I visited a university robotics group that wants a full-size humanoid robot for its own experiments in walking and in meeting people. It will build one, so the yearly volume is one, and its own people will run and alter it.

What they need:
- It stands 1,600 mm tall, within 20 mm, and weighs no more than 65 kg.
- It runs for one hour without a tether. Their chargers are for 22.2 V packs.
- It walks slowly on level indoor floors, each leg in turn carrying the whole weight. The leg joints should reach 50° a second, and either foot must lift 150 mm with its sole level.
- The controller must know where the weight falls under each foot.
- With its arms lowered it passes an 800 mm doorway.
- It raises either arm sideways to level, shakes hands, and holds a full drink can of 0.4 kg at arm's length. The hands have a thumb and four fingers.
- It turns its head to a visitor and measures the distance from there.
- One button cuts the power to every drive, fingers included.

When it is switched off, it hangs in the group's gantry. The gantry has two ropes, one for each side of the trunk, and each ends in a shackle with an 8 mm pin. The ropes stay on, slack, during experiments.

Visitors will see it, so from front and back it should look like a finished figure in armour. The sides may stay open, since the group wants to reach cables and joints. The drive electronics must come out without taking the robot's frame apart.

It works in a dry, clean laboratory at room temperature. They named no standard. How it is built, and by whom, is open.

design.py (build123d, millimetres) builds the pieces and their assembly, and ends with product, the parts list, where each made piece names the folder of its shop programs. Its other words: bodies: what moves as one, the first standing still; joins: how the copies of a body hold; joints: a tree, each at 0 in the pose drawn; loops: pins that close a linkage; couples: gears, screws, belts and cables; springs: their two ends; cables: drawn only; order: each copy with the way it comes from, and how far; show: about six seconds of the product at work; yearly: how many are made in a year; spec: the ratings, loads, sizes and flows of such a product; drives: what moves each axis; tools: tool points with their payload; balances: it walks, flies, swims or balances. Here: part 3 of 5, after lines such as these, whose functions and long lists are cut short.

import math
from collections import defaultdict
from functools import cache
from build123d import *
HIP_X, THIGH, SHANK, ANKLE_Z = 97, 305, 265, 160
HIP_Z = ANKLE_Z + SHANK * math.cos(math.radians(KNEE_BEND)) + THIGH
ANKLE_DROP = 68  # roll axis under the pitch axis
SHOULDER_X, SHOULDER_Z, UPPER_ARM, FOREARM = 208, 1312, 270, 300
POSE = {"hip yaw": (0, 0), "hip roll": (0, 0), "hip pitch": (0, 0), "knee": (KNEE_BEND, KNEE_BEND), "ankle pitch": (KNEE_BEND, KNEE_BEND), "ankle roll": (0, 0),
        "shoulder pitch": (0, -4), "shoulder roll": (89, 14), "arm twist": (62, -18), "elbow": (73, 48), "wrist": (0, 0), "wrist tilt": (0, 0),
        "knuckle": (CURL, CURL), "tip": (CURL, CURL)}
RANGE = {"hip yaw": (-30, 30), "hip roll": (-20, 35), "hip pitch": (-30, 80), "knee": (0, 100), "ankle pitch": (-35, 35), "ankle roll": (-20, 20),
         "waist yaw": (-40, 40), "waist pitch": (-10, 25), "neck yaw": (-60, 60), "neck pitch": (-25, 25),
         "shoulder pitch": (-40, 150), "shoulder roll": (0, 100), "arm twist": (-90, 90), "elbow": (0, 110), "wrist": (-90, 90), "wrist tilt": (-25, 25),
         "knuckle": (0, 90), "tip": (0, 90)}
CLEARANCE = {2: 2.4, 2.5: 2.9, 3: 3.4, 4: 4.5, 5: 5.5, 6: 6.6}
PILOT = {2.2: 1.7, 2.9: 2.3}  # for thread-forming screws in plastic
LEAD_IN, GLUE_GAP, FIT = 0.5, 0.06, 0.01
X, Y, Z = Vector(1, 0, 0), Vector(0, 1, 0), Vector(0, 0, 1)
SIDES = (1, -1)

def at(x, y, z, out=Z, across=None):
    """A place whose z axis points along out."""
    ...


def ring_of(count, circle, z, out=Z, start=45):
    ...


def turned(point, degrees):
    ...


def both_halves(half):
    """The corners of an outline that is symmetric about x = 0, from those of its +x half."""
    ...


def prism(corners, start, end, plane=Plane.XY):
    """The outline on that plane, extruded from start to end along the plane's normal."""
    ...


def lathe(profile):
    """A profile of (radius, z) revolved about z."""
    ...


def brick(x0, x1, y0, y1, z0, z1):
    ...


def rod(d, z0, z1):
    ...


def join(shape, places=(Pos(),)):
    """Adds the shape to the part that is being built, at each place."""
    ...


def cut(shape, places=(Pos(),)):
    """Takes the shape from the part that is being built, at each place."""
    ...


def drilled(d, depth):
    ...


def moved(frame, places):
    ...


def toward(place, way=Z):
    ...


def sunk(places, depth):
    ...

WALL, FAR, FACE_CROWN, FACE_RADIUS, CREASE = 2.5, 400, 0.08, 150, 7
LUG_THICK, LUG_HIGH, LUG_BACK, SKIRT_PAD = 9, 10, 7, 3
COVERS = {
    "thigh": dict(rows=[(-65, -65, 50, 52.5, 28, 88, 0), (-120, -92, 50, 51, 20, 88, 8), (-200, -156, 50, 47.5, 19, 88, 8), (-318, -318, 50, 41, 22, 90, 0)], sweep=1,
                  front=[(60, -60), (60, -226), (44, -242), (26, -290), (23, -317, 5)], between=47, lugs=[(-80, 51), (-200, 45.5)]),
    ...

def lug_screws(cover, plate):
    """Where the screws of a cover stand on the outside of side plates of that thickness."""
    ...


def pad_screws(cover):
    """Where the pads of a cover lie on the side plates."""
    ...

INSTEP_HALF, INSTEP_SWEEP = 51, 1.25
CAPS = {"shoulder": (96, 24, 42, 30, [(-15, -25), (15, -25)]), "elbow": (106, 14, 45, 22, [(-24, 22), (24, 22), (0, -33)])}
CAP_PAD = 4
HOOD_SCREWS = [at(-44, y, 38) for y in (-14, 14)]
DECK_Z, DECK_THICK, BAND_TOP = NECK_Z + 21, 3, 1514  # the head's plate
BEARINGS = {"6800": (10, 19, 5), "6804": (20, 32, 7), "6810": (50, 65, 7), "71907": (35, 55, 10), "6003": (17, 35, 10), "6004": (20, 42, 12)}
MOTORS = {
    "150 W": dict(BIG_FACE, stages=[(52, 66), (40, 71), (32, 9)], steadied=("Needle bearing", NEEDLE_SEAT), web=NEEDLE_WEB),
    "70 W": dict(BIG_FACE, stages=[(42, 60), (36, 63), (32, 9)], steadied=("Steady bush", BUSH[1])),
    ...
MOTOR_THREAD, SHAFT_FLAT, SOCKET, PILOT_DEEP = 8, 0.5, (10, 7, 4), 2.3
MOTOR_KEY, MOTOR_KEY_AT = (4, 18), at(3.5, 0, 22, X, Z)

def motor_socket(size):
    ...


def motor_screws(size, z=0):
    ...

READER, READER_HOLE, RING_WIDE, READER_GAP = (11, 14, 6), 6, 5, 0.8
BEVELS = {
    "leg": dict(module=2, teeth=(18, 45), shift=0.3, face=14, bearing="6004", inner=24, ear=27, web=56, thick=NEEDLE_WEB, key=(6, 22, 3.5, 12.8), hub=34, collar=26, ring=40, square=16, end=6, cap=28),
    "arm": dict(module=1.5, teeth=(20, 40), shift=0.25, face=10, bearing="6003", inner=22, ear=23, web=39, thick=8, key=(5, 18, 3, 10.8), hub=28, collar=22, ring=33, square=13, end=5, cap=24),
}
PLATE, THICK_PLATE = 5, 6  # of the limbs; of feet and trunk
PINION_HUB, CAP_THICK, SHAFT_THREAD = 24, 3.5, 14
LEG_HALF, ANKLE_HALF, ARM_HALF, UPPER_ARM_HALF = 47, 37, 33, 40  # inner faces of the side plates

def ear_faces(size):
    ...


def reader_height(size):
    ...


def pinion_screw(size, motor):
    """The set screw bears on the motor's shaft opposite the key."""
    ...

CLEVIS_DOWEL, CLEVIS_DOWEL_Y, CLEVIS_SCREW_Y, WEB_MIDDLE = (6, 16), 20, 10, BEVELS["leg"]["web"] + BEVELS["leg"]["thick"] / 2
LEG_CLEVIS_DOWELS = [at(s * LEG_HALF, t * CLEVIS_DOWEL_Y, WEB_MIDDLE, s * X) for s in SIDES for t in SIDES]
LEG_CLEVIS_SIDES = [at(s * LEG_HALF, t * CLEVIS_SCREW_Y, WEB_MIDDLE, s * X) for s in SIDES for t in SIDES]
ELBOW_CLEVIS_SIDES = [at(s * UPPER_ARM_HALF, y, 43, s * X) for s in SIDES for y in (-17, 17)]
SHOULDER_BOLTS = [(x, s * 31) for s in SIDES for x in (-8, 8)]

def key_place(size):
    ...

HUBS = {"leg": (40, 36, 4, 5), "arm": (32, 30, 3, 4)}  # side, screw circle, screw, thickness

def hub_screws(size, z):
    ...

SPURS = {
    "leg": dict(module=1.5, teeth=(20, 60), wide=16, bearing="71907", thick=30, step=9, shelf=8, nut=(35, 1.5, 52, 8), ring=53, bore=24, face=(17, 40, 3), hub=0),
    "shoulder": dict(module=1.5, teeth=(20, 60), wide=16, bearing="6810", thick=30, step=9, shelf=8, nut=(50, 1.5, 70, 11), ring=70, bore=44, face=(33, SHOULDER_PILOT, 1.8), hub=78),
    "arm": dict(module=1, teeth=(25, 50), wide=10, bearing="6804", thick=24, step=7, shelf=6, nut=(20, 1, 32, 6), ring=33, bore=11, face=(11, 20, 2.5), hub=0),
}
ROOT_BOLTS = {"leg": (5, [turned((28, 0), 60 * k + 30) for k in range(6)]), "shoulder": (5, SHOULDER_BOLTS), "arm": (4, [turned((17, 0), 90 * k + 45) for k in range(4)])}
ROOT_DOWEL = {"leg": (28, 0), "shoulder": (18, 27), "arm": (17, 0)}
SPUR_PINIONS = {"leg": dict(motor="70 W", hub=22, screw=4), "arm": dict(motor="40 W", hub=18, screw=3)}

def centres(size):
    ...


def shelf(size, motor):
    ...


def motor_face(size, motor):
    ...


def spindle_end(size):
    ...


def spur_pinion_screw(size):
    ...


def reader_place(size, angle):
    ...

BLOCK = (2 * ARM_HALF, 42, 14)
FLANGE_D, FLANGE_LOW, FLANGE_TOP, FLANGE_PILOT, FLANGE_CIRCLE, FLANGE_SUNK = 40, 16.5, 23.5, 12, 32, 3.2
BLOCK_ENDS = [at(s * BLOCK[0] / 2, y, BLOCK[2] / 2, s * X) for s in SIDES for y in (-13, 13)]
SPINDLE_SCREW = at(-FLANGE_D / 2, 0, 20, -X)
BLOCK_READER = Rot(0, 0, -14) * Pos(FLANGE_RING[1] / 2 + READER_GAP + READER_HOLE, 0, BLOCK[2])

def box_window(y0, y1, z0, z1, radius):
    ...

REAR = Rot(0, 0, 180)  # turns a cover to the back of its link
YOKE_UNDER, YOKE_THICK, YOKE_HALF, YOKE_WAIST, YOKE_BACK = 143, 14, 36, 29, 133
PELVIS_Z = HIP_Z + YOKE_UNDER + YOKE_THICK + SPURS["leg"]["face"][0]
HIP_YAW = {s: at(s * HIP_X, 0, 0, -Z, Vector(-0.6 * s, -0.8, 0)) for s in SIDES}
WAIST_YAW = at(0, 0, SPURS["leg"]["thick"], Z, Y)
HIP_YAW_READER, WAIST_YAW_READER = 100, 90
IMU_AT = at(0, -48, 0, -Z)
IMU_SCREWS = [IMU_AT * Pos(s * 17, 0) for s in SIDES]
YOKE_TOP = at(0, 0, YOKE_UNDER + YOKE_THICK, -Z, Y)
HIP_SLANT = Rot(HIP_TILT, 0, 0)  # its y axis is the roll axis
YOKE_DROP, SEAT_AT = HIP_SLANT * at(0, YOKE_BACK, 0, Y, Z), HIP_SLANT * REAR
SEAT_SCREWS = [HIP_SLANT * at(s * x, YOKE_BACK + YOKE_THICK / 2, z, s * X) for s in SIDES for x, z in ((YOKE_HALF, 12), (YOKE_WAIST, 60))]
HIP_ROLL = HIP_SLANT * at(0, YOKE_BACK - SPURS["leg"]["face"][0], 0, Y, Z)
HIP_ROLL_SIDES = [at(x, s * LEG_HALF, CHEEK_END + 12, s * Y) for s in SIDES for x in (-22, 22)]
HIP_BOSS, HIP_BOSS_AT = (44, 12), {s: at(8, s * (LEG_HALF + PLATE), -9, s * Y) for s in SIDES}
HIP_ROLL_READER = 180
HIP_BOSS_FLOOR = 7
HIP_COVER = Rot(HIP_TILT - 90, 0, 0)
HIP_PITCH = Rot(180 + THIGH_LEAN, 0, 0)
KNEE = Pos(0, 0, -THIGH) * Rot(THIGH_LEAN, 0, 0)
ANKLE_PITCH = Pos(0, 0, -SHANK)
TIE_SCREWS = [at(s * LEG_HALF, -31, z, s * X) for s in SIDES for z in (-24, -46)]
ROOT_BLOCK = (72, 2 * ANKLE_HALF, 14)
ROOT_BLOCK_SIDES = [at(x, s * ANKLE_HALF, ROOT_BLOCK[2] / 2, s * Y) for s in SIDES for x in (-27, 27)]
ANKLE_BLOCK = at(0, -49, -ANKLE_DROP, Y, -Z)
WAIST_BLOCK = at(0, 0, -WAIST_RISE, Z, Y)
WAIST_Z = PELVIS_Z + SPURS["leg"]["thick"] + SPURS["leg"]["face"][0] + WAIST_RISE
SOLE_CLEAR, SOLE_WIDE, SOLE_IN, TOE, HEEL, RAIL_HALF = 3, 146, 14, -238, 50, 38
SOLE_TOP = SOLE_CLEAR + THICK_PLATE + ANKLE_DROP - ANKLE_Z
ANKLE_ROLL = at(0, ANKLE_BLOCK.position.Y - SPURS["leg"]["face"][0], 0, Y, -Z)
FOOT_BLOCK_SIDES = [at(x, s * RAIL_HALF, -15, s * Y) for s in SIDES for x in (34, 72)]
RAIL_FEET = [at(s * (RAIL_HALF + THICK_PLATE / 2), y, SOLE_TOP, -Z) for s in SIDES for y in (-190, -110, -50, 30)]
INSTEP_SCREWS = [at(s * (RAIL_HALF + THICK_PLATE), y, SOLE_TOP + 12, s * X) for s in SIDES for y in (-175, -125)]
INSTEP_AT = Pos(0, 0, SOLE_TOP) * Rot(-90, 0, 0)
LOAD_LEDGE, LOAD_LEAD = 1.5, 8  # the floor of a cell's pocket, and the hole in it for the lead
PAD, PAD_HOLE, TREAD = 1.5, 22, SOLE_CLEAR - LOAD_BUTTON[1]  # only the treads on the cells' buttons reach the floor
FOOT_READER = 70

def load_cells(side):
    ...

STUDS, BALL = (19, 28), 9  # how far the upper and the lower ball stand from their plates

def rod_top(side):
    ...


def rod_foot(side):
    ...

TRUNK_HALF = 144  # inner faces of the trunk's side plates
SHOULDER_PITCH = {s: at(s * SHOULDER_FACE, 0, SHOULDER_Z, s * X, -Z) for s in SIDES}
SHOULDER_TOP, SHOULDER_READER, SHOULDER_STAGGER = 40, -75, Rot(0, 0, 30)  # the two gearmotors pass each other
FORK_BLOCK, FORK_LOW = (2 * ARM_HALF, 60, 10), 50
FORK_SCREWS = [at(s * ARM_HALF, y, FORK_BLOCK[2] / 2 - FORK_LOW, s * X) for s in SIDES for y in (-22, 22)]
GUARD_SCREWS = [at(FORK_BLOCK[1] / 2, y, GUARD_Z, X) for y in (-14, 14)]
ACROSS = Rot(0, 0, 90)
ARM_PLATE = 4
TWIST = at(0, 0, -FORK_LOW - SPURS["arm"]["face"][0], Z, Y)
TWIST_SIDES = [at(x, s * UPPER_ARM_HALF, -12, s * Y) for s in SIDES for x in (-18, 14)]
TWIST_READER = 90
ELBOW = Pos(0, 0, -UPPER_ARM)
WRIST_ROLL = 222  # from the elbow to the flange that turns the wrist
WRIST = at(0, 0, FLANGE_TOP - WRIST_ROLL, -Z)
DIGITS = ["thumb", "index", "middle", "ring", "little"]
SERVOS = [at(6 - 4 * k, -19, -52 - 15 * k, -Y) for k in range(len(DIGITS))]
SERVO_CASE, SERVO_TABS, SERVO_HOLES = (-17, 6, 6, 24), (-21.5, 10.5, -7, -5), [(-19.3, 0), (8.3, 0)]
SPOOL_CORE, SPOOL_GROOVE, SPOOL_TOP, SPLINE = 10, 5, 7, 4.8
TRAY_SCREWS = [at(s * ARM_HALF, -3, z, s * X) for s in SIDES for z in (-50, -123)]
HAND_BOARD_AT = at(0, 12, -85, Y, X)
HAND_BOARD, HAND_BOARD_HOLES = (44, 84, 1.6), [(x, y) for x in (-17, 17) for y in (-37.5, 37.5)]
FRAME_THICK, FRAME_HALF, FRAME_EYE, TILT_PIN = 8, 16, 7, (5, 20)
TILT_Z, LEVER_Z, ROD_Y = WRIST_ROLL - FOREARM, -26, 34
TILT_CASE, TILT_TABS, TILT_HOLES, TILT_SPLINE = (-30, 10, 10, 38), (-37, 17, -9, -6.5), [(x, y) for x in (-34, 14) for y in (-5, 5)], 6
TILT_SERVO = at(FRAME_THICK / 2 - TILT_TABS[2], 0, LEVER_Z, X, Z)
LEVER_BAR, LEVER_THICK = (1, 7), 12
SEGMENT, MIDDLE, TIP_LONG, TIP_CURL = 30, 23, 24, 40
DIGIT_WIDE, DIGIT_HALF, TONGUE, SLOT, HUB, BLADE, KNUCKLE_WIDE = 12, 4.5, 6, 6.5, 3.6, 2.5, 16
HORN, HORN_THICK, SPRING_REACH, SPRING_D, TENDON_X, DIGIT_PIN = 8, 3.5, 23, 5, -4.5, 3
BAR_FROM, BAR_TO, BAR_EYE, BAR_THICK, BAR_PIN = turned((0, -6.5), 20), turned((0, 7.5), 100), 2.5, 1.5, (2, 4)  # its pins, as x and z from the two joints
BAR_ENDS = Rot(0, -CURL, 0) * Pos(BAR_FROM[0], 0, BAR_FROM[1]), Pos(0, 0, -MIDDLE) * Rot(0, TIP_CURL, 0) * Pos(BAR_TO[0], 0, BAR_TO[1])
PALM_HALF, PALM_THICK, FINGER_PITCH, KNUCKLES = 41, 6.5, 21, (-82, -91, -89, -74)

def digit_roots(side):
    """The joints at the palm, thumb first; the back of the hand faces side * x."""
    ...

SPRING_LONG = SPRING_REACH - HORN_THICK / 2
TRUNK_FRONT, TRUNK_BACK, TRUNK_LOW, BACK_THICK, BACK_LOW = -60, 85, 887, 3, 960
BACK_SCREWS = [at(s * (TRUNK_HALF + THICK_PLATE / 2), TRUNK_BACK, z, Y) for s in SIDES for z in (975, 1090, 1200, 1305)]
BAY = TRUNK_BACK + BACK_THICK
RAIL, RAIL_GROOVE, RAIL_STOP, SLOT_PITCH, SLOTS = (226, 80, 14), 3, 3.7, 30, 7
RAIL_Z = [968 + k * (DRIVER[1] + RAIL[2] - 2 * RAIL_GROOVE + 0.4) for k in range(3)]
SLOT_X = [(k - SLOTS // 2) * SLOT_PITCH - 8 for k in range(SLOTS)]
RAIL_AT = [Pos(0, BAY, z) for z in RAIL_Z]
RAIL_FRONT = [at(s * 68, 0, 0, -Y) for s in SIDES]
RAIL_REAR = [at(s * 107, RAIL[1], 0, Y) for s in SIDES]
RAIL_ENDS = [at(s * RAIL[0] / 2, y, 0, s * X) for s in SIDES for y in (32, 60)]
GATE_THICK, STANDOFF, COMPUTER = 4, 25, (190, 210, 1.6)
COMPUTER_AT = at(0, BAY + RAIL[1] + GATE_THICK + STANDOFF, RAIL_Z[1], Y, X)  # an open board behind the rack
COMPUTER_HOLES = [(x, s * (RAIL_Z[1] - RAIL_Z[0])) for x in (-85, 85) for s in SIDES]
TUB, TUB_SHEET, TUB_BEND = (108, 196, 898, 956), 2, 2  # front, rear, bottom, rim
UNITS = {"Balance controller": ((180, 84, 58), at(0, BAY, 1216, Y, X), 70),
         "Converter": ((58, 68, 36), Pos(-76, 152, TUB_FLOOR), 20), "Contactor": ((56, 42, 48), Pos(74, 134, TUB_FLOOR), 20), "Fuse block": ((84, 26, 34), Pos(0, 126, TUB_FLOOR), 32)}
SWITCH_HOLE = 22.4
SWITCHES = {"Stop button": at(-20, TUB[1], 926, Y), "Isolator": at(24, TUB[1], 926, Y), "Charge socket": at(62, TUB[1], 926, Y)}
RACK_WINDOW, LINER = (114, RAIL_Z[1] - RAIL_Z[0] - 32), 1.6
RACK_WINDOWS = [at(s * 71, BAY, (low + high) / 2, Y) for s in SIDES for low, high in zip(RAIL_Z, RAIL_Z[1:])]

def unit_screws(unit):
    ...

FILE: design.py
def make_standoff():
    """M3, with its stud below z = 0."""
    with BuildPart() as post:
        with BuildSketch():
            RegularPolygon(2.75, 6, major_radius=False)
        extrude(amount=STANDOFF)
        add(rod(3, -6, 0))
        cut(rod(3, STANDOFF - 8, STANDOFF))
    return post.part


def rack_window(grow):
    wide, high = (size / 2 + grow for size in RACK_WINDOW)
    return box_window(-wide, wide, -high, high, 10 + grow)


def make_window_liner():
    """Keeps the cables off the cut edge of a window in the back plate, whose rear face is z = 0."""
    with BuildPart() as liner:
        add([prism(rack_window(-0.3), -BACK_THICK, 0), prism(rack_window(3), 0, LINER)])
        cut(prism(rack_window(-0.3 - LINER), -BACK_THICK, LINER))
        chamfer(liner.faces().sort_by(Axis.Z)[0].inner_wires()[0].edges() + liner.faces().sort_by(Axis.Z)[-1].inner_wires()[0].edges(), LEAD_IN)
    return liner.part


def make_back_plate():
    half = TRUNK_HALF + THICK_PLATE + 1.5
    with BuildPart() as plate:
        add(prism(both_halves([(half, BACK_LOW, 5), (half, 1318, 8), (70, 1345, 8)]), 0, BACK_THICK, Plane.XZ.offset(-BAY)))
        cut(prism(rack_window(0), -BACK_THICK, 0), RACK_WINDOWS)
        windows = [*(box_window(s * 98, s * 132, 1190, 1300, 10) for s in SIDES), box_window(-58, 58, 1186, 1252, 10)]
        cut([prism(window, 0, BACK_THICK, Plane.XZ.offset(-BAY)) for window in windows])
        for d, places in ((CLEARANCE[3], BACK_SCREWS + [rail * p for rail in RAIL_AT for p in RAIL_FRONT]), (CLEARANCE[4], unit_screws("Balance controller")),
                          (CLIP_HOLE, clip_holes("Back plate") + [clip_place("back clip", -1)])):
            cut(drilled(d, BACK_THICK), [at(p.position.X, BAY, p.position.Z, Y) for p in places])
    return plate.part


def make_card_rail():
    long, deep, high = RAIL
    with BuildPart() as rail:
        add(brick(-long / 2, long / 2, 0, deep, -high / 2, high / 2))
        cut([brick(-1, 1, RAIL_STOP, deep, s * high / 2, s * (high / 2 - RAIL_GROOVE)) for s in SIDES], [Pos(x, 0) for x in SLOT_X])
        cut(prism(box_window(5, SLOT_PITCH - 5, 14, deep - 10, 4), -high, high), [Pos(x, 0) for x in SLOT_X[:-1]])  # air passes up between the boards
        cut(drilled(PILOT[2.9], 11), RAIL_FRONT + RAIL_REAR + RAIL_ENDS)
        cut(drilled(4, 4), [at(x, deep, 0, Y) for x, _ in COMPUTER_HOLES[::2]])  # room for the stand-offs' studs
    return rail.part


def make_rack_gate():
    plane = Plane.XZ.offset(-BAY - RAIL[1] - GATE_THICK)
    with BuildPart() as gate:
        add(prism(box_window(-RAIL[0] / 2, RAIL[0] / 2, RAIL_Z[0] - 7, RAIL_Z[2] + 7, 3), 0, GATE_THICK, plane))
        cut([prism(box_window(-107, 107, RAIL_Z[k] + 7, RAIL_Z[k + 1] - 7, 3), 0, GATE_THICK, plane) for k in range(2)])
        cut(rod(CLEARANCE[3], 0, GATE_THICK), [rail * p for rail in RAIL_AT for p in RAIL_REAR])
        cut(drilled(3, GATE_THICK), [COMPUTER_AT * Pos(*spot, -STANDOFF) for spot in COMPUTER_HOLES])
    return gate.part


def channel(half, high):
    """The section of a bent channel that stands on z = 0, half wide outside."""
    inner = half - TUB_SHEET
    return [(-half, high), (-half, 0, TUB_BEND + TUB_SHEET), (half, 0, TUB_BEND + TUB_SHEET), (half, high), (inner, high), (inner, TUB_SHEET, TUB_BEND), (-inner, TUB_SHEET, TUB_BEND), (-inner, high)]


TUB_HALF, TUB_END, TUB_CORNER = RAIL[0] / 2 + TUB_SHEET, RAIL_Z[0] + 6, TUB_BEND + TUB_SHEET + 1


def make_power_box():
    front, rear, bottom, rim = TUB
    middle, deep = Pos(0, (front + rear) / 2, bottom), (rear - front) / 2
    with BuildPart() as box:
        join(prism(channel(TUB_HALF, TUB_END - bottom), TUB_CORNER - deep, deep - TUB_CORNER, Plane.XZ), [middle])
        join(prism(channel(deep, rim - bottom), TUB_CORNER - TUB_HALF, TUB_HALF - TUB_CORNER, Plane.YZ), [middle])
        cut(rod(CLEARANCE[3], 0, TUB_SHEET), moved(RAIL_AT[0], RAIL_ENDS))
        cut(rod(CLEARANCE[4], 0, TUB_SHEET), [p for unit in ("Converter", "Contactor", "Fuse block") for p in unit_screws(unit)])
        cut(drilled(SWITCH_HOLE, TUB_SHEET), SWITCHES.values())
    return box.part


LID_THICK, LID_HALF, LID_BEND, LID_SLOPE, LID_LEAN = 1.5, 142, 1190, 160, 30
LID_SCREWS = [COMPUTER_AT * Pos(*spot, COMPUTER[2] + STANDOFF + LID_THICK) for spot in COMPUTER_HOLES]


def make_back_cover():
    """A bent sheet behind rack and balance controller. It ends above the switches, and air passes at all its edges."""
    near, low = COMPUTER_AT.position.Y + COMPUTER[2] + STANDOFF, TUB[3]
    far, outer_bend = near + LID_THICK, LID_BEND + LID_THICK * math.tan(math.radians(LID_LEAN / 2))
    (back, rise), (over, up) = turned((0, LID_SLOPE), LID_LEAN), turned((LID_THICK, 0), LID_LEAN)
    with BuildPart() as cover:
        add(prism([(near, low), (far, low), (far, outer_bend, 2 + LID_THICK), (near + back + over, LID_BEND + rise + up), (near + back, LID_BEND + rise), (near, LID_BEND, 2)], -LID_HALF, LID_HALF, Plane.YZ))
        fillet([edge for edge in cover.edges() if abs(edge.length - LID_THICK) < 0.01], 10)
        cut([prism(box_window(s * 12, s * 66, z, z + 6, 2), -FAR, 0, Plane.XZ) for s in SIDES for z in range(1000, 1161, 20)])
        cut(drilled(CLEARANCE[3], LID_THICK), LID_SCREWS)
    return cover.part


def make_switch(kind):
    """A 22 mm panel switch or socket; the panel's face is z = 0."""
    deep = 16 if kind == "socket" else 30
    with BuildPart() as switch:
        add(lathe([(0, -deep), (10, -deep), (10, -12), (11, -12), (11, 0), (14.5, 0), (14.5, 5), (0, 5)]))
        if kind == "socket":
            cut(rod(16, -6, 5))
        else:
            add(lathe([(0, 5), (9, 5), (9, 26), (19, 26), (19, 33, 5), (0, 35)]) if kind == "mushroom" else brick(-4, 4, -14, 14, 5, 18))
    return switch.part


def make_inertial_sensor():
    with BuildPart() as sensor:
        add([brick(-21, 21, -11, 11, 0, 2), brick(-13, 13, -11, 11, 0, 12)])
        cut(rod(CLEARANCE[3], 0, 2), moved(IMU_AT.inverse(), sunk(IMU_SCREWS, 0)))
    return sensor.part


def make_board(size, holes=()):
    with BuildPart() as board:
        with BuildSketch():
            RectangleRounded(*size[:2], 1.5)
            if holes:
                with Locations(*holes):
                    Circle(1.6, mode=Mode.SUBTRACT)
        extrude(amount=size[2])
    return board.part


# ---------------------------------------------------------------- cable clips
# A clip holds each loom on both sides of the joints that it crosses, so that no pull reaches a plug. A kind is (loom, height of its middle).
CLIP_KINDS = {"Clip 13": (13, 9), "Clip 11": (11, 8), "Tall clip 11": (11, 22), "Clip 9": (9, 7), "Clip 8": (8, 6.5)}
CLIP_HOLE, CLIP_STUD, CLIP_BITE, CLIP_WIDE, CLIP_WALL = 4.8, 4, 0.35, 5, 1.2
# As on the left side: kind, link, the piece that is drilled for it, the point on its face, the way out of that face, and the loom's heading
CLIPS = {
    "waist clip": ("Clip 13", "trunk", "trunk plate", (TRUNK_HALF + THICK_PLATE, 44, 912), X, (0, -1, -0.2)),
    "thigh clip": ("Clip 13", "thigh", "Thigh plate", (LEG_HALF, 32, -142), -X, (0, -0.2, -1)),
    "outer knee clip": ("Clip 8", "thigh", "Thigh plate", (LEG_HALF, 30, -208), -X, (0, 1, -0.7)),
    "inner knee clip": ("Clip 8", "thigh", "Thigh plate", (-LEG_HALF, 30, -208), X, (0, 0.6, -1)),
    "shin clip": ("Clip 8", "shank", "Shank plate", (LEG_HALF + PLATE, -10, -44), X, (0, -0.8, -1)),
    "upper shank clip": ("Clip 8", "shank", "Shank plate", (-LEG_HALF - PLATE, 8, -110), -X, (0, 0, -1)),
    "lower shank clip": ("Clip 8", "shank", "Shank plate", (-LEG_HALF - PLATE, 8, -185), -X, (0, 0.2, -1)),
    "ankle clip": ("Clip 8", "ankle", "Ankle plate", (-ANKLE_HALF, 16, -ANKLE_DROP), X, (0, -1, 0)),
    "back clip": ("Clip 11", "trunk", "Back plate", (108, BAY, 1314), Y, (-0.2, 0, 1)),
    "left arm clip": ("Tall clip 11", "upper arm", "Inner arm plate", (-UPPER_ARM_HALF, -28.5, -120), X, (0, 0.2, 1)),
    "right arm clip": ("Tall clip 11", "upper arm", "Inner arm plate", (-UPPER_ARM_HALF, -28.5, -120), X, (0, 0.3, -1)),
    "elbow clip": ("Clip 9", "upper arm", "Outer arm plate", (UPPER_ARM_HALF, -26, -165), -X, (0, -1, -0.3)),
    "forearm clip": ("Clip 9", "forearm", "Forearm plate", (ARM_HALF + PLATE, -2, -84), X, (0, 0, -1)),
    "nape clip": ("Clip 9", "trunk", "Back plate", (68, BAY, 1334), Y, (0, 0, 1)),
    "head clip": ("Clip 9", "head", "Head plate", (28, 50, DECK_Z + DECK_THICK), Z, (1, -0.8, 0)),
}


def clip_place(name, side):
    """In its link's frame, with x along the loom."""
    point, out, heading = (Vector(side * v.X, v.Y, v.Z) for v in map(Vector, CLIPS[name][3:]))
    return at(*point, out, heading)


def clip_holes(piece):
    return [clip_place(name, 1) for name, clip in CLIPS.items() if clip[2] == piece]


def make_clip(kind):
    """The stud's fins bend back in the hole and bite."""
    loom, high = CLIP_KINDS[kind]
    bore, middle, core = loom + 0.4, at(0, 0, high, X), CLIP_HOLE / 2 - 0.6
    fins = [corner for k in range(3) for z in [1.2 * k - CLIP_STUD] for corner in ((core, z), (CLIP_HOLE / 2 + CLIP_BITE, z + 0.6), (core, z + 0.6))]
    with BuildPart() as clip:
        add([lathe([(0, -CLIP_STUD), *fins, (core, 0), (4, 0), (4, CLIP_WALL), (0, CLIP_WALL)]), middle * rod(bore + 2 * CLIP_WALL, -CLIP_WIDE / 2, CLIP_WIDE / 2)])
        add([brick(-x / 2, x / 2, -y / 2, y / 2, 0, high) for x, y in ((CLIP_WIDE, CLIP_WALL), (CLIP_WALL, 7))])
        cut(rod(bore, -CLIP_WIDE, CLIP_WIDE), [middle])
    return clip.part


# ---------------------------------------------------------------- putting it together
FRAME = {"pelvis": Pos()}
PLACES, BODIES = defaultdict(list), defaultdict(list, pelvis=[])
JOINTS, JOINS, LOOPS, COUPLES, DRIVES, SPRINGS, CABLES, TOOLS, ASIDE = ([] for _ in range(9))
STEPS = [[]]
SCREW_KINDS = {"cap": ("Cap screw", "ISO4762 M"), "button": ("Button screw", "ISO7380 M"), "sunk": ("Countersunk screw", "ISO10642 M"), "set": ("Set screw", "ISO4026 M"), "pan": ("Tapping screw", "TAPPING ")}
SCREWS = {}
PLUGS = {}  # the body and the place of each socket
CENTRAL = ("pelvis", "trunk", "head")  # their points are in the product's own heights


def xyz(vector):
    return [round(v, 6) for v in vector]


def copy_of(piece, body, place):
    PLACES[piece].append(place)
    BODIES[body].append(f"{piece}-{len(PLACES[piece])}")
    return BODIES[body][-1]


def step(copies, way=None, travel=0):
    STEPS[-1].append({"put": copies, **({"from": xyz(way), "travel": travel} if way else {})})


def put(piece, body, place, way=Z, travel=30):
    """One copy, which comes from the side way, in its own axes."""
    name = copy_of(piece, body, place)
    step([name], way and toward(place, way), travel)
    return name


def screws(head, d, length, body, places):
    title, standard = SCREW_KINDS[head]
    piece = f"{title} {'' if head == 'pan' else 'M'}{d}x{length}"
    SCREWS[piece] = f"{standard}{d}x{length}"
    sets = defaultdict(list)
    for place in places:
        sets[tuple(xyz(toward(place)))].append(copy_of(piece, body, place))
    for way, copies in sets.items():
        step(copies, way, length + 4)


def begin():
    """What follows is built aside, until finish()."""
    STEPS.append([])


def finish(name):
    ASIDE.append({"group": name, "steps": STEPS.pop()})
    return ["@" + name]


def hinge(name, on, moves, centre, axis, angle=0, limits=None):
    """A joint at centre about axis, both in the frame of on; moves is drawn turned by angle."""
    origin = FRAME[on] * Pos(*centre)
    FRAME[moves] = origin * Location((0, 0, 0), tuple(axis), angle)
    JOINTS.append({"name": name, "type": "hinge", "on": on, "moves": moves, "at": xyz(origin.position), "axis": xyz(toward(origin, axis)), **({"range": [v - angle for v in limits]} if limits else {})})


def axis_of(side, joint, on, moves, centre, axis, digit=""):
    name = SIDE_NAME[side] + digit + joint
    hinge(name, on, moves, centre, axis, POSE[joint][side < 0] if side else 0, RANGE[joint])
    if joint in MAKES_WAY:
        whose, other, angle = MAKES_WAY[joint]
        JOINTS[-1]["after"] = {SIDE_NAME[side * whose] + other: angle - POSE[other][side * whose < 0]}
    return name


# For a joint's whole range another must make way: the other leg steps aside, the arm is lifted from the trunk or untwisted
MAKES_WAY = {"hip yaw": (-1, "hip roll", 25), "hip roll": (-1, "hip roll", 25), "arm twist": (1, "shoulder roll", 60), "shoulder roll": (1, "arm twist", 0)}
SIDE_NAME = {1: "left ", -1: "right ", 0: ""}
# Each gearmotor: the motor's continuous N m at 7000 rpm, the gearhead's ratio, and the continuous and peak N m that the gearhead bears.
# A drive is rated at what its motor gives through gearhead and final stage. The final stages are greased, and lie between the covers.
GEARHEAD = {"150 W": (0.18, 186, 30, 45), "70 W": (0.085, 186, 15, 22), "30 W": (0.036, 230, 9, 15), "40 W": (0.048, 156, 6, 8), "20 W": (0.024, 200, 2.5, 3.2), "6 W": (0.008, 200, 2.5, 3.2)}
GEARHEAD_PASSES, STAGE_PASSES = 0.7, 0.95
SOCKET_TURN = {"waist pitch": -90, "hip yaw": 180, "left hip roll": 90, "right hip roll": -90, "hip pitch": 90, "right knee": 180, "left ankle pitch": 180,
               "ankle roll": 180, "arm twist": 90, "elbow": 180, "wrist": -90}
SPEED = {"waist": 45, "hip": 60, "knee": 60, "ankle": 60, "shoulder": 60}


def gearmotor(joint, size, body, rotor, place, turn, ratio, housing=None, web=0):
    """Puts a gearmotor on its seat, with its shaft turned by turn, and lists the drive."""
    case = place * Rot(0, 0, next((turn for name, turn in SOCKET_TURN.items() if joint.endswith(name)), 0))
    m, shaft_at = MOTORS[size], place * Rot(0, 0, turn)
    if m.get("steadied"):
        JOINS.append([put(m["steadied"][0], body, place * Pos(0, 0, PILOT_DEEP), -Z, 24), housing, "press"])
    pair = [copy_of(f"Gearmotor {size}", body, case), copy_of(f"Gearmotor shaft {size}", rotor, shaft_at)]
    step(pair, toward(place, -Z), m["out"] + 6)
    if web:
        screws("sunk", m["screw"], web + 6, body, moved(place, motor_screws(size, web)))
    if m.get("steadied"):
        JOINS.append([put("Motor key", rotor, shaft_at * MOTOR_KEY_AT, Z, 5), pair[1], "press"])
    motor, reduction, lasting, most = GEARHEAD[size]
    rated, peak = (round(torque * ratio * (STAGE_PASSES if ratio > 1 else 1), 1) for torque in (min(motor * reduction * GEARHEAD_PASSES, lasting), most))
    DRIVES.append({"joint": joint, "by": pair, "rated": rated, "peak": peak, "speed": next((v for k, v in SPEED.items() if k in joint), 90), "brake": False})
    PLUGS[joint] = (body, case * motor_socket(size))


def bearing(size, body, inner_body, place, housing, travel=16):
    outer, inner = copy_of(f"Bearing {size} outer", body, place), copy_of(f"Bearing {size} inner", inner_body, place)
    step([outer, inner], toward(place), travel)
    JOINS.append([outer, housing, "press"])
    return inner


def pinion_on(joint, body, wheel_body, motor_at, wheel_axis, ratio):
    """The pinion's own hinge, which follows the joint; ratio is its turn about the motor's z for one of the wheel about wheel_axis."""
    entry = next(j for j in JOINTS if j["name"] == joint)
    sense = round(Vector(entry["axis"]).dot(wheel_axis)) * (1 if entry["moves"] == wheel_body else -1)
    name = joint + " pinion"
    JOINTS.append({"name": name, "type": "hinge", "on": body, "moves": name, "at": xyz(motor_at.position), "axis": xyz(toward(motor_at))})
    COUPLES.append({"follows": name, "drive": joint, "ratio": ratio * sense})
    return name


def turn_between(place, other):
    """How far other is turned from place about their common z axis."""
    seen = toward(place.inverse() * other, X)
    return math.degrees(math.atan2(seen.Y, seen.X))


def in_mesh(turn, teeth, wanted):
    """The same mesh, whole teeth further on, nearest to the wanted angle."""
    return turn + round((wanted - turn) * teeth / 360) * 360 / teeth


def bevel_drive(joint, size, motor, piece, body, place, wheel_body, link, shaft, pinion_piece):
    """Builds a bevel drive on its clevis at place. link: the frame of the side plates that its shaft turns."""
    b = BEVELS[size]
    small, large = b["teeth"]
    housing = put(piece, body, place, None)
    motor_at, axis = place * at(0, 0, b["web"] + b["thick"], -Z), place * at(0, 0, 0, X, -Z)
    spun = turn_between(axis, Plane(place.position, x_dir=toward(link, -Z), z_dir=toward(axis)).location)
    shaft_at = axis * Rot(0, 0, spun)
    turn = in_mesh(180 + 180 / small - spun * large / small, small, 90)
    rotor = pinion_on(joint, body, wheel_body, motor_at, toward(axis), large / small)
    gearmotor(joint, motor, body, rotor, motor_at, -turn, large / small, housing, b["thick"])
    pinion = put(pinion_piece, rotor, place * Rot(0, 0, turn), -Z, 24)
    grub = (PINION_HUB - MOTORS[motor]["shaft"]) // 2
    screws("set", 4, grub, rotor, [place * Rot(0, 0, turn) * pinion_screw(size, motor)])
    inside, outside = ear_faces(size)
    reader = place * at(-inside, 0, reader_height(size), X, Z)
    put("Read head", body, reader, Y, 40)
    screws("sunk", 3, outside - inside + 5, body, [place * at(-outside, 0, reader_height(size), -X)])
    PLUGS[joint + " head"] = (body, reader * at(0, READER[1] / 2, READER[2] / 2, Y))
    wheel = copy_of(f"{size.capitalize()} bevel wheel", wheel_body, shaft_at)
    step([wheel], toward(place, -Z), 90)
    COUPLES[-1]["between"] = [pinion, wheel]
    begin()
    bar = put(shaft, wheel_body, shaft_at, None)
    key = put(f"{size.capitalize()} key", wheel_body, shaft_at * key_place(size), Z, 10)
    ring = put(f"{size.capitalize()} shaft encoder ring", wheel_body, shaft_at * Pos(0, 0, 0.5 - b["inner"]), -Z, 40)
    step(finish(joint + " shaft"), toward(axis, -Z), 100)
    JOINS.extend([[key, bar, "press"], [ring, bar, "glue"]])
    for s in SIDES:
        JOINS.append([bearing(b["bearing"], body, wheel_body, axis * at(0, 0, s * b["inner"], s * Z), housing, 34), bar, "press"])
    return shaft_at


def fork_plates(size, piece, body, link, shaft_at, half, caps=("cap", "cap"), spacer=None):
    """Slides two side plates on a cross shaft, which lies along the x axis of link, and closes its ends."""
    b, title = BEVELS[size], size.capitalize()
    for s, cap in zip(SIDES, caps):
        end = link * at(0, 0, 0, s * X)
        put(spacer or f"{title} shim", body, end * Pos(0, 0, b["inner"] + BEARINGS[b["bearing"]][2]), Z, 22)
        put(piece, body, link * Pos(s * (half + PLATE / 2), 0, 0), s * X, 14)
        if cap == "cap":
            put(f"{title} end cap", body, end * Pos(0, 0, half + PLATE), Z, 8)
        else:
            put(f"{title} hub plate", body, end * Pos(0, 0, half + PLATE), Z, 8)
            screws("button", HUBS[size][2], 2 * HUBS[size][3], body, moved(end, hub_screws(size, half + PLATE + HUBS[size][3])))
        screws("sunk", b["end"], 16, body, [end * Pos(0, 0, half + PLATE + (CAP_THICK + 0.5 if cap == "cap" else HUBS[size][3]))])


def read_head(joint, body, place):
    put("Spindle read head", body, place, Z, 20)
    screws("button", 3, 12, body, [place * Pos(0, 0, READER[2])])
    PLUGS[joint + " head"] = (body, place * at(READER[0] - READER_HOLE, 0, READER[2] / 2, X))


def spur_drive(joint, size, motor, housing, body, place, wheel_body, root, reader, opens=0):
    """Builds a spur drive in its housing at place. root: the face of the link that its wheel carries."""
    g, title = SPURS[size], size.capitalize()
    small, large = g["teeth"]
    kind = "arm" if size == "arm" else "leg"
    spun = turn_between(place, root)
    wheel_at, motor_at = place * Rot(0, 0, spun), place * Pos(centres(size), 0, motor_face(size, motor))
    turn = in_mesh(180 + 180 / small - spun * large / small, small, 180 + opens)
    rotor = pinion_on(joint, body, wheel_body, motor_at, toward(place), -large / small)
    gearmotor(joint, motor, body, rotor, motor_at, turn, large / small, housing, shelf(size, motor))
    pinion_at = place * Pos(centres(size), 0) * Rot(0, 0, turn)
    pinion = put(f"{kind.capitalize()} pinion", rotor, pinion_at, Z, 30)
    screws("set", SPUR_PINIONS[kind]["screw"], 5, rotor, [pinion_at * spur_pinion_screw(kind)])
    wide, back = BEARINGS[g["bearing"]][2], at(0, 0, -g["thick"], -Z)
    if size == "arm":
        JOINS.append([put("Stop ring", body, place * Pos(0, 0, wide - g["thick"]), Z, 30), housing, "glue"])
    rings = [bearing(g["bearing"], body, wheel_body, place * back * Pos(0, 0, -wide), housing)]
    put(f"{title} bearing sleeve", wheel_body, place * Pos(0, 0, wide - g["thick"]), Z, 30)
    rings.append(bearing(g["bearing"], body, wheel_body, place * Pos(0, 0, -wide), housing))
    wheel = put("Roll wheel" if joint.endswith("roll") else f"{title} wheel", wheel_body, wheel_at, Z, 60)
    COUPLES[-1]["between"] = [pinion, wheel]
    JOINS.extend([ring, wheel, "press"] for ring in rings)
    for piece, under in ((f"{title} spindle encoder ring", 0), (f"{title} lock nut", RING_WIDE)):
        off = -spindle_end(size) - g["thick"] - under + 0.4
        put(piece, wheel_body, wheel_at * back * Pos(0, 0, under), Z, off + 7)
        if "elbow" in MOTORS[motor]:  # it comes in sideways, between the spindle's end and the gearmotor
            STEPS[-1][-1] = {"put": STEPS[-1][-1]["put"], "path": [xyz(toward(place, -Z) * off), xyz(toward(place, Y) * 180)]}
    read_head(joint, body, place * reader_place(size, reader))
    JOINS.append([put("Root dowel", wheel_body, wheel_at * Pos(*ROOT_DOWEL[size], g["face"][0] - 5.5), Z, 12), wheel, "press"])


def root_screws(size, body, root, thick):
    d, bolts = ROOT_BOLTS[size]
    screws("sunk", d, {4: 18, 5: 25}[d], body, [root * at(x, y, thick) for x, y in bolts])


def link_frame(body):
    return Pos() if body in CENTRAL else FRAME[body]


def body_of(link, side):
    return link if link in CENTRAL else SIDE_NAME[side] + link


def clips_on(side, *names):
    """Pushes each clip into the nearest copy of its piece."""
    for name in names:
        kind, link, piece = CLIPS[name][:3]
        piece = piece if piece in PLACES else SIDE_NAME[side].capitalize() + piece
        place = link_frame(body_of(link, side)) * clip_place(name, side)
        nearest = min(range(len(PLACES[piece])), key=lambda k: (PLACES[piece][k].position - place.position).length)
        JOINS.append([put(kind, body_of(link, side), place, Z, CLIP_STUD + 2), f"{piece}-{nearest + 1}", "press"])


def cover_on(piece, cover, body, place):
    put(piece, body, place, -Y, 50)
    if "lugs" in COVERS[cover]:
        screws("pan", 2.9, 13, body, moved(place, lug_screws(cover, PLATE)))
    else:
        screws("button", 3, 8, body, moved(place, sunk(pad_screws(cover), -SKIRT_PAD)))


def clevis_fast(body, place, sides=SIDES):
    """Dowels the leg clevis at place to the plates on those sides, and then screws them tight."""
    block = f"Leg clevis-{PLACES['Leg clevis'].index(place) + 1}"
    on_sides = lambda places: moved(place, sunk([p for p in places if math.copysign(1, p.position.X) in sides], -PLATE))
    JOINS.extend([put("Clevis dowel", body, end, Z, CLEVIS_DOWEL[1] + 4), block, "press"] for end in sunk(on_sides(LEG_CLEVIS_DOWELS), CLEVIS_DOWEL[1]))
    screws("button", 5, 16, body, on_sides(LEG_CLEVIS_SIDES))


def leg(side):
    """Builds a leg aside, from the hip housing down, and hangs it on its yoke."""
    w = SIDE_NAME[side]
    yoke, hip, thigh, shank, ankle, foot = (w + name for name in ("yoke", "hip", "thigh", "shank", "ankle", "foot"))
    roll = axis_of(side, "hip roll", yoke, hip, (0, 0, 0), -side * toward(HIP_SLANT, Y))
    pitch = axis_of(side, "hip pitch", hip, thigh, (0, 0, 0), -X)
    knee = axis_of(side, "knee", thigh, shank, (0, 0, -THIGH), X)
    ankle_pitch = axis_of(side, "ankle pitch", shank, ankle, (0, 0, -SHANK), -X)
    ankle_roll = axis_of(side, "ankle roll", ankle, foot, (0, 0, -ANKLE_DROP), side * Y)
    H, T, S, A, F = (FRAME[body] for body in (hip, thigh, shank, ankle, foot))

    begin()
    block = put("Foot block", foot, F * ANKLE_ROLL, None)
    spur_drive(ankle_roll, "leg", "70 W", block, foot, F * ANKLE_ROLL, ankle, A * ANKLE_BLOCK, FOOT_READER)
    put("Root block", ankle, A * ANKLE_BLOCK, Z, 20)
    root_screws("leg", ankle, A * ANKLE_BLOCK, ROOT_BLOCK[2])
    for s in SIDES:
        put("Foot rail", foot, F * Pos(s * (RAIL_HALF + THICK_PLATE / 2), 0, 0), s * X, 20)
    screws("button", 6, 14, foot, moved(F * ANKLE_ROLL, sunk(FOOT_BLOCK_SIDES, -THICK_PLATE)))
    sole = put(w.capitalize() + "sole", foot, F, -Z, 20)
    screws("sunk", 3, 12, foot, moved(F, sunk(RAIL_FEET, -THICK_PLATE)))
    for place in load_cells(side):
        cell = put("Load cell", foot, F * place, -Z, 12)
        tread = put("Cell tread", foot, F * place * Pos(0, 0, LOAD_LEDGE - THICK_PLATE - SOLE_CLEAR), -Z, 10)
        JOINS.extend([[cell, sole, "glue"], [tread, cell, "glue"]])
    JOINS.append([put("Sole pad", foot, F * at(0, 0, SOLE_TOP - THICK_PLATE - PAD / 2, side * Z, side * X), -side * Z, 10), sole, "glue"])
    put("Instep cover", foot, F * INSTEP_AT, -Y, 140)
    screws("button", 3, 12, foot, moved(F, sunk(INSTEP_SCREWS, RAIL_HALF + THICK_PLATE - INSTEP_HALF)))
    foot_group = finish(foot)

    begin()
    shaft = bevel_drive(ankle_pitch, "leg", "150 W", "Leg clevis", shank, S * ANKLE_PITCH, ankle, A, "Short cross shaft", "Leg bevel pinion")
    fork_plates("leg", "Ankle plate", ankle, A, shaft, ANKLE_HALF)
    step(foot_group, toward(A, -Y), 120)
    screws("button", 6, 16, ankle, moved(A * ANKLE_BLOCK, sunk(ROOT_BLOCK_SIDES, -PLATE)))
    ankle_group = finish(ankle)

    begin()
    knee_shaft = bevel_drive(knee, "leg", "150 W", "Leg clevis", thigh, T * KNEE, shank, S, "Long cross shaft", "Leg bevel pinion")
    knee_group = finish(knee + " drive")
    begin()
    block = put("Hip housing", hip, H * HIP_ROLL, None)
    spur_drive(roll, "leg", "150 W", block, hip, H * HIP_ROLL, yoke, FRAME[yoke] * YOKE_DROP, HIP_ROLL_READER)
    boss = H * HIP_ROLL * HIP_BOSS_AT[side]
    put("Hip boss", hip, boss, Z, 10)
    put("Arm end cap", hip, boss * Pos(0, 0, HIP_BOSS_FLOOR), Z, 10)
    screws("sunk", 5, 20, hip, [boss * Pos(0, 0, HIP_BOSS_FLOOR + CAP_THICK + 0.5)])
    roll_group = finish(roll + " drive")

    begin()
    hip_shaft = bevel_drive(pitch, "leg", "150 W", "Leg clevis", thigh, T * HIP_PITCH, hip, H * HIP_SLANT, "Long cross shaft", "Leg bevel pinion")
    put("Thigh plate", thigh, T * Pos(LEG_HALF + PLATE / 2, 0, 0), X, 20)
    clevis_fast(thigh, T * HIP_PITCH, [1])
    step(knee_group, toward(T, -Y), 100)
    put("Thigh plate", thigh, T * Pos(-LEG_HALF - PLATE / 2, 0, 0), -X, 20)
    clevis_fast(thigh, T * HIP_PITCH, [-1])
    clevis_fast(thigh, T * KNEE)
    fork_plates("leg", "Hip plate", hip, H * HIP_SLANT, hip_shaft, LEG_HALF, ("hub", "hub"), "Spacer")
    step(roll_group, toward(H * HIP_SLANT, Z), 130)
    screws("button", 6, 14, hip, moved(H * HIP_ROLL, sunk(HIP_ROLL_SIDES, -PLATE)))
    fork_plates("leg", "Shank plate", shank, S, knee_shaft, LEG_HALF, spacer="Spacer")
    put("Shank tie", shank, S, -Y, 30)
    screws("button", 4, 12, shank, moved(S, sunk(TIE_SCREWS, -PLATE)))
    step(ankle_group, toward(S, -Z), 260)
    clevis_fast(shank, S * ANKLE_PITCH)
    clips_on(side, "thigh clip", "outer knee clip", "inner knee clip", "shin clip", "upper shank clip", "lower shank clip", "ankle clip")
    for piece, cover, body, place in (("Hip cover", "hip", hip, H * HIP_COVER), ("Thigh cover", "thigh", thigh, T), ("Rear thigh cover", "hamstring", thigh, T * REAR),
                                      ("Shin cover", "shin", shank, S), ("Calf cover", "calf", shank, S * REAR)):
        cover_on(piece, cover, body, place)
    ankle_sensor(side, shank, foot)
    step(finish(w + "leg"), toward(FRAME[yoke] * HIP_SLANT, -Y), 260)
    root_screws("leg", yoke, FRAME[yoke] * YOKE_DROP, YOKE_THICK)
    put("Seat cover", yoke, FRAME[yoke] * SEAT_AT, -Y, 30)
    screws("button", 3, 8, yoke, moved(FRAME[yoke], sunk(SEAT_SCREWS, -WALL)))

def ankle_sensor(side, shank, foot):
    """The thin rod outside the ankle: a linear position sensor between two ball studs."""
    tube, plunger = SIDE_NAME[side] + "sensor tube", SIDE_NAME[side] + "sensor rod"
    studs = FRAME[shank] * rod_top(side), FRAME[foot] * rod_foot(side)
    top, low = ((stud * Pos(0, 0, reach)).position for stud, reach in zip(studs, STUDS))
    down = (low - top).normalized()
    step([copy_of("Ankle sensor", tube, Plane(top, x_dir=X, z_dir=down).location), copy_of("Ankle sensor rod", plunger, Plane(low, x_dir=X, z_dir=-down).location),
          copy_of("Short ball stud", shank, studs[0]), copy_of("Long ball stud", foot, studs[1])], side * X, 40)
    # The sensor is free to rock about its own length on the two balls
    JOINTS.append({"name": tube, "type": "ball", "on": shank, "moves": tube, "at": xyz(top), "axis": xyz(down), "slack": True})
    JOINTS.append({"name": plunger, "type": "slide", "on": tube, "moves": plunger, "at": xyz(top), "axis": xyz(down)})
    LOOPS.append({"between": [plunger, foot], "type": "ball", "at": xyz(low), "axis": xyz(X)})


def pelvis():
    P = Pos(0, 0, PELVIS_Z)
    block = put("Pelvis", "pelvis", P, None)
    put("Inertial sensor", "pelvis", P * IMU_AT, Z, 20)
    screws("button", 3, 8, "pelvis", moved(P, sunk(IMU_SCREWS, -2)))
    yaw = axis_of(0, "waist yaw", "pelvis", "waist", (0, 0, WAIST_Z), Z)
    spur_drive(yaw, "leg", "30 W", block, "pelvis", P * WAIST_YAW, "waist", FRAME["waist"] * WAIST_BLOCK, WAIST_YAW_READER)
    W = FRAME["waist"]
    pitch = axis_of(0, "waist pitch", "waist", "trunk", (0, 0, 0), X)
    put("Root block", "waist", W * WAIST_BLOCK, Z, 20)
    root_screws("leg", "waist", W * WAIST_BLOCK, ROOT_BLOCK[2])
    begin()
    shaft = bevel_drive(pitch, "leg", "150 W", "Waist clevis", "trunk", W, "waist", W, "Short cross shaft", "Leg bevel pinion")
    fork_plates("leg", "Waist plate", "waist", W, shaft, ANKLE_HALF)
    step(finish(pitch + " drive"), Z, 120)
    screws("button", 6, 16, "waist", moved(W * WAIST_BLOCK, sunk(ROOT_BLOCK_SIDES, -PLATE)))
    for side in SIDES:
        yoke = SIDE_NAME[side] + "yoke"
        yaw = axis_of(side, "hip yaw", "pelvis", yoke, (side * HIP_X, 0, HIP_Z), side * Z)
        spur_drive(yaw, "leg", "70 W", block, "pelvis", P * HIP_YAW[side], yoke, FRAME[yoke] * YOKE_TOP, side * HIP_YAW_READER, -side * 37)
        put("Hip yoke", yoke, FRAME[yoke], -Z, 20)
        root_screws("leg", yoke, FRAME[yoke] * YOKE_TOP, YOKE_THICK)
    for side in SIDES:
        leg(side)


def direct_drive(joint, motor, body, place, out_body, flange_at):
    """A gearmotor on its spindle block; the spindle, already in its bearings and on its link, goes in later."""
    block = put("Spindle block", body, place, None)
    gearmotor(joint, motor, body, out_body, place, turn_between(place, flange_at), 1)
    screws("button", 3, 20, body, moved(place, motor_screws(motor, BLOCK[2])))
    read_head(joint, body, place * BLOCK_READER)
    return block


def spindle_on(block_body, body, flange_at):
    """Screws a spindle to its bare link, and presses two bearings on by their inner rings, with the anvil behind the flange's seat. Gives the outer rings."""
    spindle, rings = put("Spindle", body, flange_at, -Z, 12), []
    screws("cap", 3, 10, body, moved(flange_at, ring_of(4, FLANGE_CIRCLE, FLANGE_LOW + FLANGE_SUNK, -Z)))
    for k in (1, 2):
        place = flange_at * Pos(0, 0, BLOCK[2] - k * BEARINGS["6800"][2])
        outer, inner = copy_of("Bearing 6800 outer", block_body, place), copy_of("Bearing 6800 inner", body, place)
        step([outer, inner], toward(place, -Z), 16)
        JOINS.append([inner, spindle, "press"])
        rings.append(outer)
    JOINS.append([put("Flange encoder ring", body, flange_at, -Z, 16), spindle, "glue"])
    return rings


def spindle_fast(block, rings, body, flange_at):
    # The outer rings slide in to the block's shoulder, and are bonded in the bare seat with activator and a medium-strength anaerobic retaining compound
    JOINS.extend([ring, block, "glue"] for ring in rings)
    screws("set", 4, 16, body, sunk([flange_at * SPINDLE_SCREW], FLANGE_D / 2 - 3 + SHAFT_FLAT - 16))


def pivot_on(name, on, moves, place, angle=0):
    """A joint that follows a linkage, about the y axis of place, which is given in the frame of on."""
    FRAME[moves] = FRAME[on] * place
    hinge(name, moves, moves, (0, 0, 0), Y, angle)
    JOINTS[-1]["on"] = on


def pin_in(piece, long, body, place, holder, way=Y):
    """Glues a pivot's pin in the fork at place; it comes from the side way."""
    JOINS.append([put(piece, body, place * at(0, 0, 0, way) * Pos(0, 0, -long / 2), Z, 45), holder, "glue"])


def sprung_link(side, digit, joint, on, moves, root, piece):
    """Hangs a link on its pivot, which is root in the frame of on, and hooks its spring."""
    FRAME[moves] = FRAME[on] * root
    hook = FRAME[moves] * Pos(HORN, 0, HORN_THICK / 2)
    SPRINGS.append({"copy": put("Finger spring", on, hook, -Z, 40), "from": [moves, xyz(hook.position)], "to": [on, xyz((hook * Pos(0, 0, SPRING_LONG)).position)]})
    name = axis_of(side, joint, moves, moves, (0, 0, 0), Y, digit + " ")
    JOINTS[-1]["on"] = on
    return name, put(piece, moves, FRAME[moves], -Z, 20)


def digit_on(side, digit, hand, palm, root):
    """Builds a digit on the palm, and gives the name of its knuckle."""
    first = SIDE_NAME[side] + digit
    middle, tip, bar = first if digit == "thumb" else first + " middle", first + " end", first + " bar"
    knuckle, link = sprung_link(side, digit, "knuckle", hand, first, root, "Middle link" if digit == "thumb" else "Finger segment")
    if digit == "thumb":
        carrier, fork, way = hand, palm, Y
        pin_in("Finger pin", DIGIT_WIDE, hand, FRAME[hand] * root, palm, -side * Y)
    else:
        carrier, fork, way = first, link, side * (-Y if digit in ("index", "middle") else Y)
        pin_in("Knuckle pin", KNUCKLE_WIDE, hand, FRAME[hand] * root, palm, way)
        second, _ = sprung_link(side, digit, "tip", first, middle, Pos(0, 0, -SEGMENT), "Middle link")
        pin_in("Finger pin", DIGIT_WIDE, first, FRAME[middle], link, way)
        # One tendon closes both joints, which share its travel as their springs and the grasped thing let them
        COUPLES.append({"follows": second, "drive": knuckle, "ratio": 0.9, "cable": True})
    pivot_on(first + (" tip" if digit == "thumb" else " end"), middle, tip, Pos(0, 0, -MIDDLE), TIP_CURL)
    point = put("Finger tip", tip, FRAME[tip], -Z, 20)
    pin_in("Finger pin", DIGIT_WIDE, tip, FRAME[tip], point, way)
    start, end = (FRAME[middle] * Pos(way * (DIGIT_WIDE / 2 + 0.1)) * place for place in BAR_ENDS)
    pivot_on(bar, carrier, bar, FRAME[carrier].inverse() * start)
    put("Finger bar", bar, Plane(start.position, x_dir=end.position - start.position, z_dir=toward(start, way)).location, Z, 6)
    for place, body, holder in ((start, carrier, fork), (end, tip, point)):
        JOINS.append([put("Bar pin", body, place * at(*(way * (BAR_THICK + 0.1)), way), Z, 6), holder, "glue"])
    LOOPS.append({"between": [bar, tip], "at": xyz(end.position), "axis": xyz(toward(end, Y))})
    return knuckle


def hand(side, frame):
    """Builds a hand aside, with its wrist and the roll spindle."""
    w = SIDE_NAME[side]
    body, lever, roots = w + "hand", w + "wrist lever", dict(zip(DIGITS, digit_roots(side)))
    tilt = axis_of(side, "wrist tilt", frame, lever, (0, 0, LEVER_Z), X)
    hinge(w + "hand pivot", frame, body, (0, 0, TILT_Z), X)
    W, H = FRAME[frame] * (Pos() if side > 0 else REAR), FRAME[body]
    begin()
    palm = put(w.capitalize() + "palm", body, H, None)
    knuckles = {digit: digit_on(side, digit, body, palm, roots[digit]) for digit in ("thumb", "middle", "ring", "index", "little")}
    JOINS.append([put("Palm pad", body, H * Pos(-side * (PALM_THICK + 0.75), 0, 0), -side * X, 6), palm, "glue"])
    TOOLS.append({"on": palm, "at": xyz((H * Pos(-side * 25, 0, KNUCKLES[1])).position), "payload_kg": 0.5})
    fingers = finish(body)

    begin()
    put("Wrist frame", frame, W, None)
    flange_at = FRAME[frame] * at(0, 0, FLANGE_TOP, -Z, X)  # on both arms the set screw faces away from the read head
    rings = spindle_on(w + "forearm", frame, flange_at)
    servo = W * TILT_SERVO
    pair = [copy_of("Wrist servo", frame, servo), copy_of("Wrist servo shaft", lever, servo)]
    step(pair, toward(servo), 40)
    screws("button", 3, 10, frame, [servo * Pos(*spot, TILT_TABS[3]) for spot in TILT_HOLES])
    DRIVES.append({"joint": tilt, "by": pair, "rated": 1, "peak": 2.4, "speed": 90, "brake": False})
    rocker = put("Wrist lever", lever, servo, Z, 30)
    JOINS.append([rocker, pair[1], "press"])
    screws("button", 3, 8, lever, [servo * Pos(0, 0, LEVER_BAR[1])])
    step(fingers, toward(W, -Z), 30)
    pin_in("Wrist pin", TILT_PIN[1], body, H * Pos(side, 0, 0), palm, -side * X)
    for s, edge, piece in zip(SIDES, ("rear", "front"), ("Wrist rod", "Slotted wrist rod")):
        link = f"{w}{edge} wrist rod"
        hinge(link, lever, link, (0, s * ROD_Y, 0), X)
        put(piece, link, FRAME[link], s * Y, 15)
        JOINS.append([put("Finger pin", lever, FRAME[link] * at(-side * DIGIT_WIDE / 2, 0, 0, side * X), -Z, 16), rocker, "press"])
        pin_in("Finger pin", DIGIT_WIDE, body, H * Pos(0, s * ROD_Y, 0), palm, -side * X)
        LOOPS.append({"between": [link, body], "at": xyz((H * Pos(0, s * ROD_Y, 0)).position), "axis": xyz(toward(H, X))})
    LOOPS[-1].update(type="slot", along=xyz(toward(H)))
    return finish(frame), rings, flange_at, [knuckles[digit] for digit in DIGITS]


def servo_tray(side, forearm, knuckles):
    w, F = SIDE_NAME[side], FRAME[forearm]
    begin()
    put("Servo tray", forearm, F, None)
    for digit, place, knuckle in zip(DIGITS, moved(F, SERVOS), knuckles):
        rotor = w + digit + " spool"
        pair = [copy_of("Servo", forearm, place), copy_of("Servo shaft", rotor, place)]
        step(pair, toward(place), 30)
        screws("pan", 2.2, 6.5, forearm, [place * Pos(*spot, SERVO_TABS[3]) for spot in SERVO_HOLES])
        spool = put("Spool", rotor, place, Z, 10)
        JOINS.append([spool, pair[1], "press"])
        screws("cap", 2, 8, rotor, [place * Pos(0, 0, SPOOL_TOP)])
        JOINTS.append({"name": rotor, "type": "hinge", "on": forearm, "moves": rotor, "at": xyz(place.position), "axis": xyz(toward(place))})
        COUPLES.append({"follows": rotor, "drive": knuckle, "ratio": 1 if digit == "thumb" else 2, "cable": True})
        DRIVES.append({"joint": knuckle, "by": pair, "rated": 0.2, "peak": 0.45, "speed": 90, "brake": False})
    put("Hand board", forearm, F * HAND_BOARD_AT, Z, 10)
    screws("pan", 2.9, 9.5, forearm, [F * HAND_BOARD_AT * Pos(x, y, HAND_BOARD[2]) for x, y in HAND_BOARD_HOLES])
    return finish(w + "servo tray")


def shoulder(side):
    """Builds a pitch drive aside."""
    w, place = SIDE_NAME[side], SHOULDER_PITCH[side]
    pitch = axis_of(side, "shoulder pitch", "trunk", w + "shoulder", (side * SHOULDER_X, 0, SHOULDER_Z - WAIST_Z), -X)
    begin()
    housing = put("Shoulder housing", "trunk", place, None)
    spur_drive(pitch, "shoulder", "70 W", housing, "trunk", place * SHOULDER_STAGGER, w + "shoulder", FRAME[w + "shoulder"] * at(0, 0, 0, side * X, Y), SHOULDER_READER)
    return finish(pitch + " drive")


def arm(side):
    w = SIDE_NAME[side]
    root, fork, upper, forearm, frame = (w + name for name in ("shoulder", "arm fork", "upper arm", "forearm", "wrist frame"))
    roll = axis_of(side, "shoulder roll", root, fork, (0, 0, 0), -side * Y)
    twist = axis_of(side, "arm twist", fork, upper, (0, 0, 0), side * Z)
    elbow = axis_of(side, "elbow", upper, forearm, (0, 0, -UPPER_ARM), -X)
    wrist = axis_of(side, "wrist", forearm, frame, (0, 0, -WRIST_ROLL), side * Z)
    K, U, F = FRAME[fork] * ACROSS, FRAME[upper], FRAME[forearm]

    begin()
    clevis_at = FRAME[root] * at(0, 0, 0, -side * X, Y)
    shaft = bevel_drive(roll, "arm", "70 W", "Shoulder clevis", root, clevis_at, fork, K, "Arm cross shaft", "Shoulder bevel pinion")
    step(finish(roll + " drive"), side * X, 150)
    screws("sunk", 5, 20, root, [clevis_at * at(x, y, BEVELS["arm"]["web"], -Z) for x, y in SHOULDER_BOLTS])
    fork_plates("arm", "Fork plate", fork, K, shaft, ARM_HALF)

    hand_group, rings, flange_at, knuckles = hand(side, frame)
    tray_group = servo_tray(side, forearm, knuckles)
    begin()
    block = direct_drive(wrist, "6 W", forearm, F * WRIST, frame, flange_at)
    step(hand_group, toward(F, -Z), 30)
    spindle_fast(block, rings, frame, flange_at)
    wrist_group = finish(wrist + " drive")

    begin()
    housing = put("Twist housing", upper, U * TWIST, None)
    spur_drive(twist, "arm", "40 W", housing, upper, U * TWIST, fork, K * Pos(0, 0, -FORK_LOW), TWIST_READER)
    put("Fork block", fork, K * Pos(0, 0, -FORK_LOW), Z, 12)
    root_screws("arm", fork, K * Pos(0, 0, -FORK_LOW), FORK_BLOCK[2])
    twist_group = finish(twist + " drive")

    begin()
    shaft = bevel_drive(elbow, "arm", "40 W", "Elbow clevis", upper, U * ELBOW, forearm, F, "Arm cross shaft", "Elbow bevel pinion")
    fork_plates("arm", "Forearm plate", forearm, F, shaft, ARM_HALF, ("cap", "hub")[::side])
    step(tray_group, toward(F, -Y), 70)
    screws("pan", 2.9, 13, forearm, moved(F, sunk(TRAY_SCREWS, -PLATE)))
    step(wrist_group, toward(F, -Z), 120)
    screws("button", 4, 12, forearm, moved(F * WRIST, sunk(BLOCK_ENDS, -PLATE)))
    for piece, s in (("Outer arm plate", side), ("Inner arm plate", -side)):
        put(piece, upper, U * Pos(s * (UPPER_ARM_HALF + ARM_PLATE / 2), 0, 0), s * X, 12)
    screws("button", 4, 12, upper, moved(U * ELBOW, sunk(ELBOW_CLEVIS_SIDES, -ARM_PLATE)))
    step(twist_group, toward(U, Y), 110)
    screws("button", 4, 12, upper, moved(U * TWIST, sunk(TWIST_SIDES, -ARM_PLATE)))
    clips_on(side, w + "arm clip", "elbow clip", "forearm clip")
    for piece, cover, body, place in (("Forearm cover", "forearm", forearm, F), ("Rear forearm cover", "ulna", forearm, F * REAR), ("Upper arm cover", "biceps", upper, U),
                                      ("Rear arm cover", "triceps", upper, U * REAR)):
        cover_on(piece, cover, body, place)
    cap_on("elbow", upper, U * ELBOW * at(side * (UPPER_ARM_HALF + ARM_PLATE), 0, 0, side * X, side * Y))
    step(finish(w + "arm"), toward(K, -Z), 30)
    screws("button", 4, 12, fork, moved(K, sunk(FORK_SCREWS, -PLATE)))
    guard, hood = (FRAME[body] * (Pos() if side > 0 else REAR) for body in (fork, root))
    put("Shoulder guard", fork, guard, X, 30)
    screws("button", 3, 8, fork, moved(guard, sunk(GUARD_SCREWS, -CAP_PAD)))
    put("Shoulder hood", root, hood, Z, 30)
    screws("button", 3, 8, root, moved(hood, sunk(HOOD_SCREWS, -CAP_PAD)))
    cap_on("shoulder", fork, FRAME[fork] * at(0, -ARM_HALF - PLATE, 0, -Y))


def cap_on(size, body, place):
    put(f"{size.capitalize()} cap", body, place, Z, 12)
    screws("button", 3, 8, body, [place * Pos(x, y, CAP_PAD) for x, y in CAPS[size][4]])


def unit_on(unit, sheet):
    put(unit, "trunk", UNITS[unit][1], Z, 70)
    screws("button", 4, 8, "trunk", sunk(unit_screws(unit), -sheet))


# Which two motors each driver board serves, by row and slot of the rack
RACK = {(0, 0): ("right ankle pitch", "right ankle roll"), (0, 1): ("right hip pitch", "right knee"), (0, 2): ("right hip yaw", "right hip roll"), (0, 3): ("waist yaw", "waist pitch"),
        (0, 4): ("left hip yaw", "left hip roll"), (0, 5): ("left hip pitch", "left knee"), (0, 6): ("left ankle pitch", "left ankle roll"),
        (1, 0): ("right arm twist", "right elbow"), (1, 1): ("right shoulder pitch", "right shoulder roll"), (1, 2): ("right wrist", "left wrist"), (1, 3): ("neck yaw", "neck pitch"),
        (1, 5): ("left shoulder pitch", "left shoulder roll"), (1, 6): ("left arm twist", "left elbow")}
BUS_CHAIN = sorted(RACK, key=lambda slot: (-slot[0], slot[1] if slot[0] else -slot[1]))
